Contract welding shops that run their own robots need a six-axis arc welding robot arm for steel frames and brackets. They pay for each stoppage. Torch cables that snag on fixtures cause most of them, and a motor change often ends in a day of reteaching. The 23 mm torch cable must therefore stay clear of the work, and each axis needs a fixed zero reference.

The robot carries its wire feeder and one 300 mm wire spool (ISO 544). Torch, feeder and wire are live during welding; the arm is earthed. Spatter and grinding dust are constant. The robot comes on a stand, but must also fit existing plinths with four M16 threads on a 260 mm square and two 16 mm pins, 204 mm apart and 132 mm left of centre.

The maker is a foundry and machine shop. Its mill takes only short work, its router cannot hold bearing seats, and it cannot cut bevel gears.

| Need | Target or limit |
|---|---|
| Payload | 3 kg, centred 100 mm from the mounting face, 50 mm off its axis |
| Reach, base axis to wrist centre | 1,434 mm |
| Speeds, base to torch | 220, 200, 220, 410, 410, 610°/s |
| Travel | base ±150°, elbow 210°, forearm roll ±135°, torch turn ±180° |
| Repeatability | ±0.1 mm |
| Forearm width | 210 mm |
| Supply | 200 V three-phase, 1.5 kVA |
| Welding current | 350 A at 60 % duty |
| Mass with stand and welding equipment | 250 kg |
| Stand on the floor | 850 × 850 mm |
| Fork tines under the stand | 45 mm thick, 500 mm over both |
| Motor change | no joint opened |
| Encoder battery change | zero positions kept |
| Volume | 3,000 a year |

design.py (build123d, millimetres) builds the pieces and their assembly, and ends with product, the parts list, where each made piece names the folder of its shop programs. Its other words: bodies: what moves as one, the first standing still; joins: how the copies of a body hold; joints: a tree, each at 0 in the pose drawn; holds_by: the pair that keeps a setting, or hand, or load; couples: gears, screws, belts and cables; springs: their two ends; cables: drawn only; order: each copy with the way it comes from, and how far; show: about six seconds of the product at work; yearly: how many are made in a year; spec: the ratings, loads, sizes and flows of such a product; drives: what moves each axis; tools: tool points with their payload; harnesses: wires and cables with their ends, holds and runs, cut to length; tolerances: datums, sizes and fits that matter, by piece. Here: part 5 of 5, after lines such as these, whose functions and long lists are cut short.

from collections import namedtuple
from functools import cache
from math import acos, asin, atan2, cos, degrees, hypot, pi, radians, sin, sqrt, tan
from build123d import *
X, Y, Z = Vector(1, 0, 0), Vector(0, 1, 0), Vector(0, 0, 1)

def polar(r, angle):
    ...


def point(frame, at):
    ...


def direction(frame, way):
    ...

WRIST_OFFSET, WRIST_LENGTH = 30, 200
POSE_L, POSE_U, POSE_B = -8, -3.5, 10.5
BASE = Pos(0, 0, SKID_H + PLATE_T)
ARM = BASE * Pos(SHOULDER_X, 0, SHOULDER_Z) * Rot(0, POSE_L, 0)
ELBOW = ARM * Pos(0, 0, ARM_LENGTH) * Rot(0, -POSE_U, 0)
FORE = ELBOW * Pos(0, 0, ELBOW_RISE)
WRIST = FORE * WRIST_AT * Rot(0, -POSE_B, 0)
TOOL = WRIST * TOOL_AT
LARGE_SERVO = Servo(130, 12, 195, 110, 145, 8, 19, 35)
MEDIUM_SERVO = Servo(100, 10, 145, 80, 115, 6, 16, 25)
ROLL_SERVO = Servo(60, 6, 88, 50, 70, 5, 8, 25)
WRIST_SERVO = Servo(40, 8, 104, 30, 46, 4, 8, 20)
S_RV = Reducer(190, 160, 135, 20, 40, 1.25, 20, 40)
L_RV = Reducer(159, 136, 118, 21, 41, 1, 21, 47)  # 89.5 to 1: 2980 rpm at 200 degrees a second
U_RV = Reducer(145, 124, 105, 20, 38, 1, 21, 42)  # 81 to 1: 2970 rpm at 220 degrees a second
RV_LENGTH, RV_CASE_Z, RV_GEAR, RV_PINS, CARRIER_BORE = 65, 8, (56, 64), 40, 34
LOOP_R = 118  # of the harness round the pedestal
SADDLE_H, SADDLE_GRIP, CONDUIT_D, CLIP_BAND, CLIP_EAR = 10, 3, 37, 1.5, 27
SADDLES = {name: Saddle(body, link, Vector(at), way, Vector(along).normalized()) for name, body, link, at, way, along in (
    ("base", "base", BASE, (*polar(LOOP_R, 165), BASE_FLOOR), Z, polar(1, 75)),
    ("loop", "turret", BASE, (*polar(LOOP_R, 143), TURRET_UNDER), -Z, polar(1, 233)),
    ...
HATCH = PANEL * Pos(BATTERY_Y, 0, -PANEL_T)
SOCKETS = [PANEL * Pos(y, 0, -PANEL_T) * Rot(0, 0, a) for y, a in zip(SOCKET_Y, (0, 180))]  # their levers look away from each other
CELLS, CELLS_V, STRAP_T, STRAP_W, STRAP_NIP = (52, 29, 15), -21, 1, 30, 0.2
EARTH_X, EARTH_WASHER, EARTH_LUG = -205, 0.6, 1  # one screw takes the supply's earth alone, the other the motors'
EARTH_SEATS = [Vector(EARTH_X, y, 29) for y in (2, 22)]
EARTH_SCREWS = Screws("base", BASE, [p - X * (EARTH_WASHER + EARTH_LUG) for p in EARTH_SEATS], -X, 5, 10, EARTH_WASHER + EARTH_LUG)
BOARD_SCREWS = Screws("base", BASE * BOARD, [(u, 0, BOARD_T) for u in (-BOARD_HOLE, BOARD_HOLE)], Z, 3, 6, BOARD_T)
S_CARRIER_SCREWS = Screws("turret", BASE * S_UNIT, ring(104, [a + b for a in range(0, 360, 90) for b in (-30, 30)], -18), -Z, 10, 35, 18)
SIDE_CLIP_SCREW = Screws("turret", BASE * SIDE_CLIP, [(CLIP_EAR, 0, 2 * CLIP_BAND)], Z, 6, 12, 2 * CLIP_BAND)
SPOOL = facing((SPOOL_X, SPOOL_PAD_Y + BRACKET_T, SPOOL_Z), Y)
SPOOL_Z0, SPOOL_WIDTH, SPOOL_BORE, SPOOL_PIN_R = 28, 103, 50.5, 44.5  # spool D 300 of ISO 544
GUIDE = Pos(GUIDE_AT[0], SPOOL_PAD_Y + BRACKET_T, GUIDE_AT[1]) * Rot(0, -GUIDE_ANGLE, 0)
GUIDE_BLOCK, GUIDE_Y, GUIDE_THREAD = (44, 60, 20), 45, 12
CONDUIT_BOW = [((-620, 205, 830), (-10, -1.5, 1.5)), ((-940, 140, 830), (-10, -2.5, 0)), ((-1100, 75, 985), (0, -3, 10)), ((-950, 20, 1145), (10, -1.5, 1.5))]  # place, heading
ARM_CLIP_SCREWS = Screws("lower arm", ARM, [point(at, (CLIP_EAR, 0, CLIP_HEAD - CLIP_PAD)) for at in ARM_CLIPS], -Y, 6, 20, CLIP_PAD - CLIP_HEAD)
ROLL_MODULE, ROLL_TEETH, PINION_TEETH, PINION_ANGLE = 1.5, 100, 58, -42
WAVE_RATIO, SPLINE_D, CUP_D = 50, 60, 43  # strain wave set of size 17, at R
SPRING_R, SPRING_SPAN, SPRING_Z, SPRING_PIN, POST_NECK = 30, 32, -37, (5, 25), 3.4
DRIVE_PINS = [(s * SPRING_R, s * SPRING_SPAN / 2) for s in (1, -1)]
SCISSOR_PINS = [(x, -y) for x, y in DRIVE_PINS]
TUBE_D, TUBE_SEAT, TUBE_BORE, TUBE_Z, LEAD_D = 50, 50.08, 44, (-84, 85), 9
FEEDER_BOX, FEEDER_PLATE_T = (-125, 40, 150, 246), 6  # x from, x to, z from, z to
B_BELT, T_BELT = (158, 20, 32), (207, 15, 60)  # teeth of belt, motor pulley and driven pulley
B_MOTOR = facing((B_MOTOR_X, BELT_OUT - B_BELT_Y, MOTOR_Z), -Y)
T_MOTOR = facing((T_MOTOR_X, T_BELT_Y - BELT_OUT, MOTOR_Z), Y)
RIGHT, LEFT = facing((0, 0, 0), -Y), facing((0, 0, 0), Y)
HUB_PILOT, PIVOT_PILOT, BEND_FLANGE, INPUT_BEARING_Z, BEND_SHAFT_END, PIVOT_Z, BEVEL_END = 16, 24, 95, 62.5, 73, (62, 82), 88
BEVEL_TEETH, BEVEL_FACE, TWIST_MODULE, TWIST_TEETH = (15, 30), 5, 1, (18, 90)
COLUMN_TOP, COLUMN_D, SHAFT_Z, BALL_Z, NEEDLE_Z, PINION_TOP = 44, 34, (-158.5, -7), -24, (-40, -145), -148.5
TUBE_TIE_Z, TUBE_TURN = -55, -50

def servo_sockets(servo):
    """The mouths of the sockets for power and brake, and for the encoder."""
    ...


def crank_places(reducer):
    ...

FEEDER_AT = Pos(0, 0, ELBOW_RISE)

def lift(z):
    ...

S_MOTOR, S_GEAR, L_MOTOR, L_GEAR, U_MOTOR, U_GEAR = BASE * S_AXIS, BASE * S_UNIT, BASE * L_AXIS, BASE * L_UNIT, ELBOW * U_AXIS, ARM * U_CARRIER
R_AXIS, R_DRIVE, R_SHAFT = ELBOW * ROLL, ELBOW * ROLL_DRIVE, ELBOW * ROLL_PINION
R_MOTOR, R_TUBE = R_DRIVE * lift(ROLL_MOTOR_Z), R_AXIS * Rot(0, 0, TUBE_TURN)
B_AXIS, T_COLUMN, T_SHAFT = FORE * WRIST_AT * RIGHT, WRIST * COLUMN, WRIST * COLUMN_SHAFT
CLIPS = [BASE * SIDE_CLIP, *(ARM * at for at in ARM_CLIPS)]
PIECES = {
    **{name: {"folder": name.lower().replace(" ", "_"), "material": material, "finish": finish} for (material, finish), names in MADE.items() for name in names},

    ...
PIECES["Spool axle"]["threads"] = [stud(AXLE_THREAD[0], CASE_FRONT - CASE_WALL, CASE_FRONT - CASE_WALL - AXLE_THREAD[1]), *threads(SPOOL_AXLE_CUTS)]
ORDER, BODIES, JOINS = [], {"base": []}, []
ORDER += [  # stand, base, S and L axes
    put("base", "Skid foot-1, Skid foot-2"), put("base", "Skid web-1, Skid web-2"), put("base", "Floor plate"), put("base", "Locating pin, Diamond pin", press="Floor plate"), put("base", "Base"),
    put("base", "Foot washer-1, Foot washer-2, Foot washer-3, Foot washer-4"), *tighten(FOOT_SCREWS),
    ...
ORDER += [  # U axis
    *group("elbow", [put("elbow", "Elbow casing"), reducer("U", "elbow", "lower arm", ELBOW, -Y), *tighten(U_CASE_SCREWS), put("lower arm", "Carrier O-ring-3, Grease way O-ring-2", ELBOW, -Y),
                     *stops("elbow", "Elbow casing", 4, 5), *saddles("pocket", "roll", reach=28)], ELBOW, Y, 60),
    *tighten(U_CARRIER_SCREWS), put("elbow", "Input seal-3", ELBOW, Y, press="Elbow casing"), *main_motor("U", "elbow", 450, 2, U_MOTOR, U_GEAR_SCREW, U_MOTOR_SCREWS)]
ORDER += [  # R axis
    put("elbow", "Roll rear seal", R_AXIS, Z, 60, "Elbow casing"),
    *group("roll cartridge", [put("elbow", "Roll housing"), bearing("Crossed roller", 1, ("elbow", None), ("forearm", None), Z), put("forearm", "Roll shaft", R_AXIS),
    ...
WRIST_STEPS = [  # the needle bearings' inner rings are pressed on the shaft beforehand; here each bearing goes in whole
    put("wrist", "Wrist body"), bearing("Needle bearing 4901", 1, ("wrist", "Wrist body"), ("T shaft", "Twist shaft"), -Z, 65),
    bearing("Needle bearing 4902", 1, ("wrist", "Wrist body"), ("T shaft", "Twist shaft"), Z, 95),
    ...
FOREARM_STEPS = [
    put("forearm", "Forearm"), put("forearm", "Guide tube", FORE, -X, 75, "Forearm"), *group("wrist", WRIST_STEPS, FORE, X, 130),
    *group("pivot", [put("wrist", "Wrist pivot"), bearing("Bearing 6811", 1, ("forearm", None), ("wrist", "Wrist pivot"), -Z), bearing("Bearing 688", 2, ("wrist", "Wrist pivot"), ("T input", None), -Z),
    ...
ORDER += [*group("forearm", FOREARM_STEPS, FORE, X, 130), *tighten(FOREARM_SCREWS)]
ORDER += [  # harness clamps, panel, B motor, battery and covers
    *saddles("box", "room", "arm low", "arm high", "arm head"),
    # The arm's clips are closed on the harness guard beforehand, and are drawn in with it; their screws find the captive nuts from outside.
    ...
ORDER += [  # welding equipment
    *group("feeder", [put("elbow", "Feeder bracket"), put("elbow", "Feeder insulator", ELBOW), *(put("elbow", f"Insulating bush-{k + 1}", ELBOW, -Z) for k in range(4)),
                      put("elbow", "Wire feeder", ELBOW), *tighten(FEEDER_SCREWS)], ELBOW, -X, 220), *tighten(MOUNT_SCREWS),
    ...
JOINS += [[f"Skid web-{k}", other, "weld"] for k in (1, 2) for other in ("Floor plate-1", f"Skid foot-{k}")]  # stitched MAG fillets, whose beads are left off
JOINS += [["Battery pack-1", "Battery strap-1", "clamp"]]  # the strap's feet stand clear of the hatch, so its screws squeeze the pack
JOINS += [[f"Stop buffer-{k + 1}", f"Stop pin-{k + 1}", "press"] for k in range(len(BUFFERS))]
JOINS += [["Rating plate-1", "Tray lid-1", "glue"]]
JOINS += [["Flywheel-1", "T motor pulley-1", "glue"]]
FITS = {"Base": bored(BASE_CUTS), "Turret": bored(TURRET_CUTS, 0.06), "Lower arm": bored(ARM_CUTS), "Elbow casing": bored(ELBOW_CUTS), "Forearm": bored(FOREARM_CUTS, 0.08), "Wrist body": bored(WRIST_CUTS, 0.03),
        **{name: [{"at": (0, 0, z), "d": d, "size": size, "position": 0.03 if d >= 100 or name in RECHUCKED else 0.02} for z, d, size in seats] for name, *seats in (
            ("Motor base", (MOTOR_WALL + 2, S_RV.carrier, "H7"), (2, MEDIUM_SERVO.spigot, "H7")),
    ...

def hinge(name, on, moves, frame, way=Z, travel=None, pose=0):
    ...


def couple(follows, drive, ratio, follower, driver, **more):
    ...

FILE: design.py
def cycloidal(axis, output, rotor_ratio):
    """The cranks turn once for each pin of the case, and the input gear meshes with their gears."""
    cranks = [couple(f"{axis} crank {k}", axis, RV_PINS, f"{axis} reducer crank gear-{k}", f"{axis} reducer {output}-1", unit=True) for k in (1, 2)]
    return [*cranks, couple(f"{axis} rotor", f"{axis} crank 1", rotor_ratio, f"{axis} input gear-1", f"{axis} reducer crank gear-1")]


# ================================================================ Wiring


def end(link, on, by, at, out, **more):
    ways = {word: direction(link, Vector(way).normalized()) for word, way in more.items() if word in ("row", "exit")}
    return {**({"on": on} if on else {}), "by": by, "at": point(link, at), "out": direction(link, Vector(out).normalized()), **more, **ways}


def hold(link, at, along, **by):
    return {"at": point(link, at), "along": direction(link, Vector(along).normalized()), **by}


def tied(name, d):
    s = SADDLES[name]
    return hold(s.link, s.at + s.way * (SADDLE_H + d / 2), s.along, tie=f"Tie saddle-{list(SADDLES).index(name) + 1}")


def via(link, *points):
    return [point(link, p) for p in points]


def run(cover, *way):
    return {"via": list(way), "cover": cover}


def insert(on, frame, rows, count, **more):
    """The back of a bulkhead connector's insert, with its earth contact at one end."""
    pins = {str(count * row + k + 1): (5 * (row - (rows - 1) / 2), 6 * (k - (count - 1) / 2), 8) for row in range(rows) for k in range(count)} | {"PE": (0, -3 * count - 6, 8)}
    return end(BASE * frame, on, "ferrule", (0, 0, 8), Z, pins={pin: point(BASE * frame, at) for pin, at in pins.items()},  # crimp contacts that snap into the insert
               keyed="by the size of its housing", **more)


def motor_ends(axis, on, frame, servo, **more):
    kinds = ("Micro-Fit 2x3", "Micro-Fit 2x4") if servo is WRIST_SERVO else ("M17 6", "M12 8")  # sealed and screwed wherever a motor stands in the open
    return {f"{axis} {name}": end(frame, on, by, at, -X, row=Z, keyed="by the letter of its axis on the lead", **more) for name, by, at in zip(("power", "encoder"), kinds, servo_sockets(servo))}


def later(copy, entries):
    """Ends or holds that are made after that copy is on."""
    return {name: {**entry, "after": copy} for name, entry in entries.items()}


AXES = "SLURBT"
PHASES = {"S": ("AWG18", 3.8), "L": ("AWG18", 3.5), "U": ("AWG18", 3.8), "R": ("AWG22", 0.9), "B": ("AWG22", 0.9), "T": ("AWG22", 0.9)}  # each phase of L has two such wires, on two pins
POWER_CORES = [("U", "red"), ("V", "white"), ("W", "black"), ("PE", "green-yellow"), ("BRAKE+", "orange"), ("BRAKE-", "blue")]
ENCODER_CORES = [("5V", "red", 0.15), ("0V", "black", 0.15), ("DATA+", "blue", 0.02), ("DATA-", "white", 0.02), ("SCREEN", "clear", 0)]
BACKUP_CORES = [("BACKUP", "orange"), ("GND", "grey")]


def far_end(axis, kind, pin):
    """The main harness ends at the motor, or at the plugs of the wrist's lead set."""
    return f"wrist {kind}.{pin + (6 if kind == 'power' else 7) * (axis == 'T')}" if axis in "BT" else f"{axis} {kind}.{pin}"


def power_wires(axis, start, stop):
    size, amps = PHASES[axis]
    return [["PE" if net == "PE" else f"{axis}_{net}", start(k + 1), stop(k + 1), f"{size if k < 4 else 'AWG22'} PTFE {colour}", (amps, amps, amps, 0, 0.4, 0.4)[k]] for k, (net, colour) in enumerate(POWER_CORES)]


def encoder_cable(axis, start, stop):
    """Two twisted pairs in a screen, which has a pin of its own in every plug and is earthed in the cabinet."""
    return {"kind": "4x0.14 screened robot cable, twisted pairs", "d": 4, "from": start(1).split(".")[0], "to": stop(1).split(".")[0],
            "cores": [[f"{axis}_{net}", start(k + 1).split(".")[1], stop(k + 1).split(".")[1], colour, amps] for k, (net, colour, amps) in enumerate(ENCODER_CORES)]}


INLINE = {"power": ("Micro-Fit 2x6", (108, -172, 192)), "encoder": ("Micro-Fit 2x7", (122, -152, 192))}
CLIP_EYE = (0, 0, CONDUIT_D / 2 + CLIP_BAND)
GUARD = f"sleeve {CONDUIT_D - 1}"
MAIN_HARNESS = {  # It is tied under the turret on the bench and lowered with it; the rest is tied and plugged as the arm grows, and the panel is shut last.
    "name": "Main", "after": SIDE_CLIP_SCREW.copies[0],
    "ends": {"power": insert("Power socket-1", SOCKETS[0], 4, 10, amps=16), "signal": insert("Panel socket-1", SOCKETS[1], 6, 7, amps=10), "backup": {"board": "Battery board-1", "ref": "J3"},
             **{name: end(BASE, screw, "ring M5", at - X * EARTH_WASHER, Z, row=-X, after=screw) for name, screw, at in zip(("earth", "motor earth"), EARTH_SCREWS.copies, EARTH_SEATS)},
             **later(ARM_CLIP_SCREWS.copies[-1], {
                 **motor_ends("S", "Servo motor 450 W-1", S_MOTOR, MEDIUM_SERVO, exit=-Y), **motor_ends("L", "Servo motor 850 W-1", L_MOTOR, LARGE_SERVO, exit=-Y),
                 **motor_ends("U", "Servo motor 450 W-2", U_MOTOR, MEDIUM_SERVO, exit=-Y), **motor_ends("R", "Roll servo motor-1", R_MOTOR, ROLL_SERVO, exit=(0, -1, 1)),
                 **{f"wrist {kind}": end(ELBOW, None, by, at, -Z, row=X, body="elbow", mates=f"Wrist.wrist {kind}") for kind, (by, at) in INLINE.items()}})},
    "holds": {"loop": tied("loop", 17), "tray": tied("tray", 13), "well": tied("well", 11), "clip 1": hold(CLIPS[0], CLIP_EYE, Y, by="Conduit clip-1"),
              **later(S_CARRIER_SCREWS.copies[-1], {"panel": hold(BASE, (-160, -22, 48), (0.65, 0.7, -0.3)), "base": tied("base", 17)}),
              **later(ARM_CLIP_SCREWS.copies[-1], {**{f"clip {k + 1}": hold(CLIPS[k], CLIP_EYE, Y, by=f"Arm conduit clip-{k}") for k in (1, 2)},
                                                   "box": tied("box", CONDUIT_D), "pocket": tied("pocket", 10), "roll": tied("roll", 7)})},
    "runs": [["power", 98, "panel"], ["signal", 76, "panel"], ["earth", 100, "panel"], ["motor earth", 120, "panel"],
             run("sleeve", "backup", 190, *via(BASE, (-180, 30, 88), (-190, -40, 75)), "panel"), run("braid", "panel", 76, "base"),
             run("spiral", "base", 605, *via(BASE, *((*polar(LOOP_R, a), z) for a, z in ((125, 30), (85, 30), (50, 42), (28, 96), (50, 150), (85, 161), (115, 161)))), "loop"),  # rolls round the pedestal
             run("sleeve", "loop", 205, *via(BASE, (-108, 20, 178), (-104, 8, 215), (-90, 45, 240)), "well"),
             run("sleeve", "well", 255, *via(BASE, (15, 78, 262), (-25, 84, 296)), "S power"), run("sleeve", "well", 290, *via(BASE, (22, 76, 280), (-20, 80, 345)), "S encoder"),
             run("sleeve", "well", 270, *via(BASE, (25, 80, 290)), "L power"), run("sleeve", "well", 320, *via(BASE, (14, 76, 285), (14, 80, 335), (36, 130, 378)), "L encoder"),
             run("braid", "loop", 210, *via(BASE, (-122, 10, 176), (-124, -40, 200)), "tray", 155, *via(BASE, (-50, -138, 208)), "clip 1"),
             run(GUARD, "clip 1", 490, *via(BASE, (66, -150, 340), (125, -190, 400)), *via(ARM, (0, -182, 60)), "clip 2", 204, "clip 3",
                 432, *via(ARM, (-4, -160, 500), (-16, -200, 575), (22, -200, 640)), "box"),
             ["box", 95, "wrist power"], ["box", 90, "wrist encoder"],
             run("sleeve", "box", 310, *via(ELBOW, (136, -150, 135), (112, -120, 150), (86, -92, 138), (84, -40, 128), (86, -3, 96)), "pocket"),
             *(run("sleeve", "pocket", length, *via(ELBOW, (84, 72, 20), (68, y, -50)), f"U {kind}") for kind, y, length in (("power", 82, 240), ("encoder", 120, 250))),
             run("sleeve", "pocket", 111, *via(ELBOW, (70, 60, 60)), "roll"), *(run("sleeve", "roll", length, f"R {kind}") for kind, length in (("power", 65), ("encoder", 120)))],
    "wires": [*(wire for n, axis in enumerate(AXES) for wire in power_wires(axis, lambda pin: "motor earth.1" if pin == 4 else f"power.{6 * n + pin}", lambda pin: far_end(axis, "power", pin))),
              *power_wires("L", lambda pin: f"power.{36 + pin}", lambda pin: f"L power.{pin}")[:3],
              *([net, f"backup.{2 * n + k + 1}", far_end(axis, "encoder", k + 6), f"AWG26 PTFE {colour}", 0.001] for n, axis in enumerate(AXES) for k, (net, colour) in enumerate(BACKUP_CORES)),
              ["PE", "power.PE", "earth.1", "AWG14 PTFE green-yellow"]],
    "cables": [encoder_cable(axis, lambda pin: f"signal.{7 * n + pin}", lambda pin: far_end(axis, "encoder", pin)) for n, axis in enumerate(AXES)]}
LEAD_COIL = [(82 + 1.5 * k, 60 - 2.5 * k, 100 - 45 * k) for k in range(11)]  # x, radius, angle: a turn and a half round the guide tube, which opens and closes like a clock spring
WRIST_LEADS = {
    "name": "Wrist", "after": ARM_CLIP_SCREWS.copies[-1],
    "ends": {**{f"wrist {kind}": end(ELBOW, None, by, at, Z, row=X, body="elbow", mates=f"Main.wrist {kind}") for kind, (by, at) in INLINE.items()},
             **motor_ends("B", "Wrist servo motor-1", FORE * B_MOTOR, WRIST_SERVO), **motor_ends("T", "Wrist servo motor-2", FORE * T_MOTOR, WRIST_SERVO)},
    "holds": {"room": tied("room", LEAD_D), "coil": hold(R_TUBE, ((TUBE_D + LEAD_D) / 2, 0, TUBE_TIE_Z), (0, -6, 1), tie="Guide tube-1"), "tube": hold(FORE, (202, -15, -29), (1, -0.2, -0.4))},
    "runs": [*([f"wrist {kind}", length, *via(ELBOW, (104, -128, 232)), "room"] for kind, length in (("power", 127), ("encoder", 105))),
             run("braid", "room", 422, *via(FORE, *((x, *polar(r, a)) for x, r, a in LEAD_COIL)), "coil", 120, *via(FORE, (130, *polar(31, -105)), (170, *polar(30, -118))), "tube"),
             *(run("twisted", "tube", length, *via(FORE, (220, y, -45)), f"T {kind}") for kind, y, length in (("power", -10, 50), ("encoder", -23, 49))),
             *(run("twisted", "tube", length, *via(FORE, (220, -15, -54), (248, -4, -82), (290, y, -78)), f"B {kind}") for kind, y, length in (("power", 10, 180), ("encoder", 26, 195)))],
    "wires": [wire for axis in "BT" for wire in (
        *power_wires(axis, lambda pin: far_end(axis, "power", pin), lambda pin: f"{axis} power.{pin}"),
        *([net, far_end(axis, "encoder", k + 6), f"{axis} encoder.{k + 6}", f"AWG26 PTFE {colour}", 0.001] for k, (net, colour) in enumerate(BACKUP_CORES)))],
    "cables": [encoder_cable(axis, lambda pin: far_end(axis, "encoder", pin), lambda pin: f"{axis} encoder.{pin}") for axis in "BT"]}
BATTERY_LEAD = {
    "name": "Battery", "after": BOARD_SCREWS.copies[-1],
    "ends": {"pack": end(BASE * HATCH, "Battery pack-1", "lead", (-21, CELLS_V + 8, CELLS[2]), Z, row=X), "board": {"board": "Battery board-1", "ref": "J1", "keyed": "J2 is its twin, for the new pack"}},
    "runs": [["pack", 50, "board"]],
    "wires": [["PACK1", "pack.1", "board.1", "AWG24 red", 0.001], ["GND", "pack.2", "board.2", "AWG24 black", 0.001]]}
WELDING_LEADS = {
    "name": "Welding",
    "ends": {"supply": end(Location(), None, "open", (-520, -560, 16), (-1, 0.3, 0), body="base"),
             "feeder": end(ELBOW * FEEDER_AT, "Wire feeder-1", "mould", (2, -22, 0), -Y)},  # a cable lug, a hose union and a plug side by side
    "holds": {name: tied(name, 25) for name in ("lid", "arm low", "arm high", "arm head")},
    "runs": [run("ties", "supply", 1540, *via(BASE, (-820, -510, -60), (-925, -300, -60), (-750, -170, -58), (-450, -190, 20), (-270, -125, 185)),
                 "lid", 620, *via(BASE, (-20, -175, 345), (70, -225, 350), (150, -215, 370)), *via(ARM, (55, -205, 60)),
                 "arm low", 151, "arm high", 230, *via(ARM, (46, -176, 520), (40, -164, 568)),
                 "arm head", 500, *via(ELBOW, (-85, -178, 35), (-128, -182, 105), (-98, -172, 170), (-30, -150, 196), (2, -90, 200)), "feeder")],
    "cables": [{"kind": "50 mm2 torsion robot cable black", "d": 13.5, "from": "supply", "to": "feeder"}, {"kind": "white PU hose 10x6", "d": 10, "from": "supply", "to": "feeder"},
               {"kind": "10x0.75 robot cable grey", "d": 11, "from": "supply", "to": "feeder", "amps": 3}]}
TORCH_CABLE = {  # eight copper ropes are laid round the hose that carries the gas and the wire's liner; 350 A at 60 % duty is 34 A in each, and 16 W a metre in all
    "name": "Torch",
    "ends": {"feeder": end(ELBOW * FEEDER_AT, "Wire feeder-1", "fitting", (FEEDER_BOX[1], 0, 0), X), "torch": end(TOOL, "Torch mount-1", "fitting", (0, 0, -20), Z)},
    "runs": [run("conduit 23", "feeder", 870, *via(FORE, (240, 0, 0), (360, 0, 50), (450, 0, 98), (548, 0, 106), (628, 0, 58)), *via(WRIST, (WRIST_OFFSET, 0, -110)), "torch")],
    "cables": [{"from": "feeder", "to": "torch", **core} for core in (
        *[{"kind": "10 mm2 PTFE torsion robot cable", "d": 5.2, "amps": 34}] * 8, {"kind": "PTFE hose 6x4", "d": 6}, {"kind": "2x0.25 silicone robot cable of the shock sensor", "d": 4, "amps": 0.02})]}


product = {
    "name": "Six-axis industrial arc welding robot arm",
    "yearly": 3000,
    "pieces": PIECES,
    "bodies": BODIES,
    "joins": JOINS,
    "joints": [
        hinge("S", "base", "turret", S_GEAR, -Z, (-170, 170)),
        hinge("L", "turret", "lower arm", L_GEAR, -Z, (-90, 155), POSE_L),
        hinge("U", "lower arm", "elbow", U_GEAR, -Z, (-85, 150), POSE_U),
        hinge("R", "elbow", "forearm", R_AXIS, Z, (-150, 150)),  # R and T have no hard stop: the controller alone limits them
        hinge("B", "forearm", "wrist", B_AXIS, Z, (-45, 180), POSE_B),
        hinge("T", "wrist", "flange", TOOL, Z, (-200, 200)),
        *(hinge(f"{axis} crank {k + 1}", on, f"{axis} crank {k + 1}", unit * at * lift(40), way) for axis, on, unit, rv, way in (
            ("S", "turret", S_GEAR, S_RV, Z), ("L", "turret", L_GEAR, L_RV, -Z), ("U", "lower arm", U_GEAR, U_RV, -Z)) for k, at in enumerate(crank_places(rv))),
        hinge("S rotor", "turret", "S rotor", S_MOTOR), hinge("L rotor", "turret", "L rotor", L_MOTOR, -Z), hinge("U rotor", "elbow", "U rotor", U_MOTOR),
        hinge("R pinion", "elbow", "R pinion", R_DRIVE * lift(-30)), hinge("R rotor", "elbow", "R rotor", R_MOTOR),
        hinge("B input", "forearm", "B input", B_AXIS * lift(INPUT_BEARING_Z)), hinge("B rotor", "forearm", "B rotor", FORE * B_MOTOR),
        hinge("T shaft", "wrist", "T shaft", T_COLUMN * lift(BALL_Z)), hinge("T input", "wrist", "T input", WRIST * LEFT * lift(PIVOT_Z[0])), hinge("T rotor", "forearm", "T rotor", FORE * T_MOTOR),
        {**hinge("spool", "turret", "spool", BASE * SPOOL * lift(SPOOL_Z0)), "holds_by": ["Friction washer-1", "Spool hub-1"]}],

    "couples": [
        *cycloidal("S", "carrier", -S_RV.wheel / S_RV.pinion), *cycloidal("L", "case", -L_RV.wheel / L_RV.pinion), *cycloidal("U", "case", -U_RV.wheel / U_RV.pinion - 1 / RV_PINS),
        couple("R pinion", "R", -ROLL_TEETH / PINION_TEETH, "Roll pinion-1", "Roll gear-1"), couple("R rotor", "R pinion", -WAVE_RATIO, "R wave generator-1", "R flexspline-1", unit=True),
        couple("B input", "B", -WAVE_RATIO, "B wave generator-1", "B flexspline-1", unit=True), couple("B rotor", "B input", B_BELT[2] / B_BELT[1], "B motor pulley-1", "B pulley-1", belt="B belt-1"),
        couple("T shaft", "T", -TWIST_TEETH[1] / TWIST_TEETH[0], "Twist pinion-1", "Output gear-1"), couple("T input", "T shaft", BEVEL_TEETH[1] / BEVEL_TEETH[0], "Bevel pinion-1", "Bevel wheel-1"),
        # The T motor also follows B, by four turns to one, as its belt ends on the B axis; a couple has one driver only
        couple("T rotor", "T input", T_BELT[2] / T_BELT[1], "T motor pulley-1", "T pulley-1", belt="T belt-1")],
    "springs": [{"copy": f"Scissor spring-{k + 1}", **{word: ["R pinion", point(R_SHAFT, (*pins[k], SPRING_Z))] for word, pins in (("from", DRIVE_PINS), ("to", SCISSOR_PINS))}} for k in (0, 1)],
    "drives": [
        {"joint": "S", "by": ["Servo motor 450 W-1", "Servo rotor 450 W-1"], "rated": 180, "peak": 550, "speed": 220, "brake": True},
        {"joint": "L", "by": ["Servo motor 850 W-1", "Servo rotor 850 W-1"], "rated": 410, "peak": 1020, "speed": 200, "brake": True},
        {"joint": "U", "by": ["Servo motor 450 W-2", "Servo rotor 450 W-2"], "rated": 165, "peak": 410, "speed": 220, "brake": True},
        {"joint": "R", "by": ["Roll servo motor-1", "Roll servo rotor-1"], "rated": 19, "peak": 55, "speed": 410, "brake": True},
        {"joint": "B", "by": ["Wrist servo motor-1", "Wrist servo rotor-1"], "rated": 17, "peak": 39, "speed": 410, "brake": True},
        {"joint": "T", "by": ["Wrist servo motor-2", "Wrist servo rotor-2"], "rated": 6, "peak": 15, "speed": 610, "brake": True, "with": "B"}],
    "tools": [{"on": "Tool flange-1", "at": TOOL.position, "payload_kg": 3}],
    "order": ORDER,
    "tolerances": {name: {"general": "ISO 2768-mK", "features": features} for name, features in FITS.items()},
    "harnesses": [MAIN_HARNESS, WRIST_LEADS, BATTERY_LEAD, WELDING_LEADS, TORCH_CABLE],
    # Supply rails, all from the controller's cabinet through the two panel sockets:
    #   servo amplifiers, 200 V three-phase: L 7 A (17 peak), S and U 3.8 A (11), R, B and T 0.9 A (2.8), with an earth wire to each motor
    #   brake outputs, 24 V: 0.4 A to each motor; the emergency stop cuts these and the amplifiers
    #   encoder inputs, 5 V: 0.15 A and a screened data pair to each motor
    # Encoder backup, 3.6 V under 1 mA, comes from the battery board. The welding supply feeds the torch (350 A at most) and the feeder (24 V, 3 A).
    # Torch, feeder and wire are live while it welds: the torch insulator, the feeder insulator and its bushes, the guide block and the spool hub part them from the earthed arm.
    "cables": [{"d": 11, "finish": "black plastic", "through": [  # wire conduit, a Bowden sheath from the spool to the feeder
        ["turret", point(BASE * GUIDE, (0, GUIDE_Y, 48)), direction(BASE * GUIDE, Z)], *(["turret", point(BASE, at), Vector(way).normalized()] for at, way in CONDUIT_BOW),
        ["elbow", point(ELBOW * FEEDER_AT, (FEEDER_BOX[0] - 14, 0, 0)), direction(ELBOW, X)]]}],
    "show": [
        {"move": {"S": -40, "L": 38, "U": 2, "R": 35, "B": 40, "T": -110}, "seconds": 1.5},
        {"move": {"S": -30, "L": 52, "U": 0, "R": 28, "B": 52, "T": -100}, "seconds": 0.7},
        {"move": {"S": 0, "L": 44, "U": -16, "R": 0, "B": 58, "T": 0}, "seconds": 1.3, "steady": True},
        {"move": {"S": 30, "L": 52, "U": 0, "R": -28, "B": 52, "T": 110}, "seconds": 1.3, "steady": True},
        {"move": {"S": 0, "L": 0, "U": 0, "R": 0, "B": 0, "T": 0}, "seconds": 1.5}],
    # The bare arm weighs 130 kg; the stand (76 kg) and the welding equipment (12 kg) are estimates.
    "spec": {"grams": 218000, "volts": 200, "watts": 1500},
}
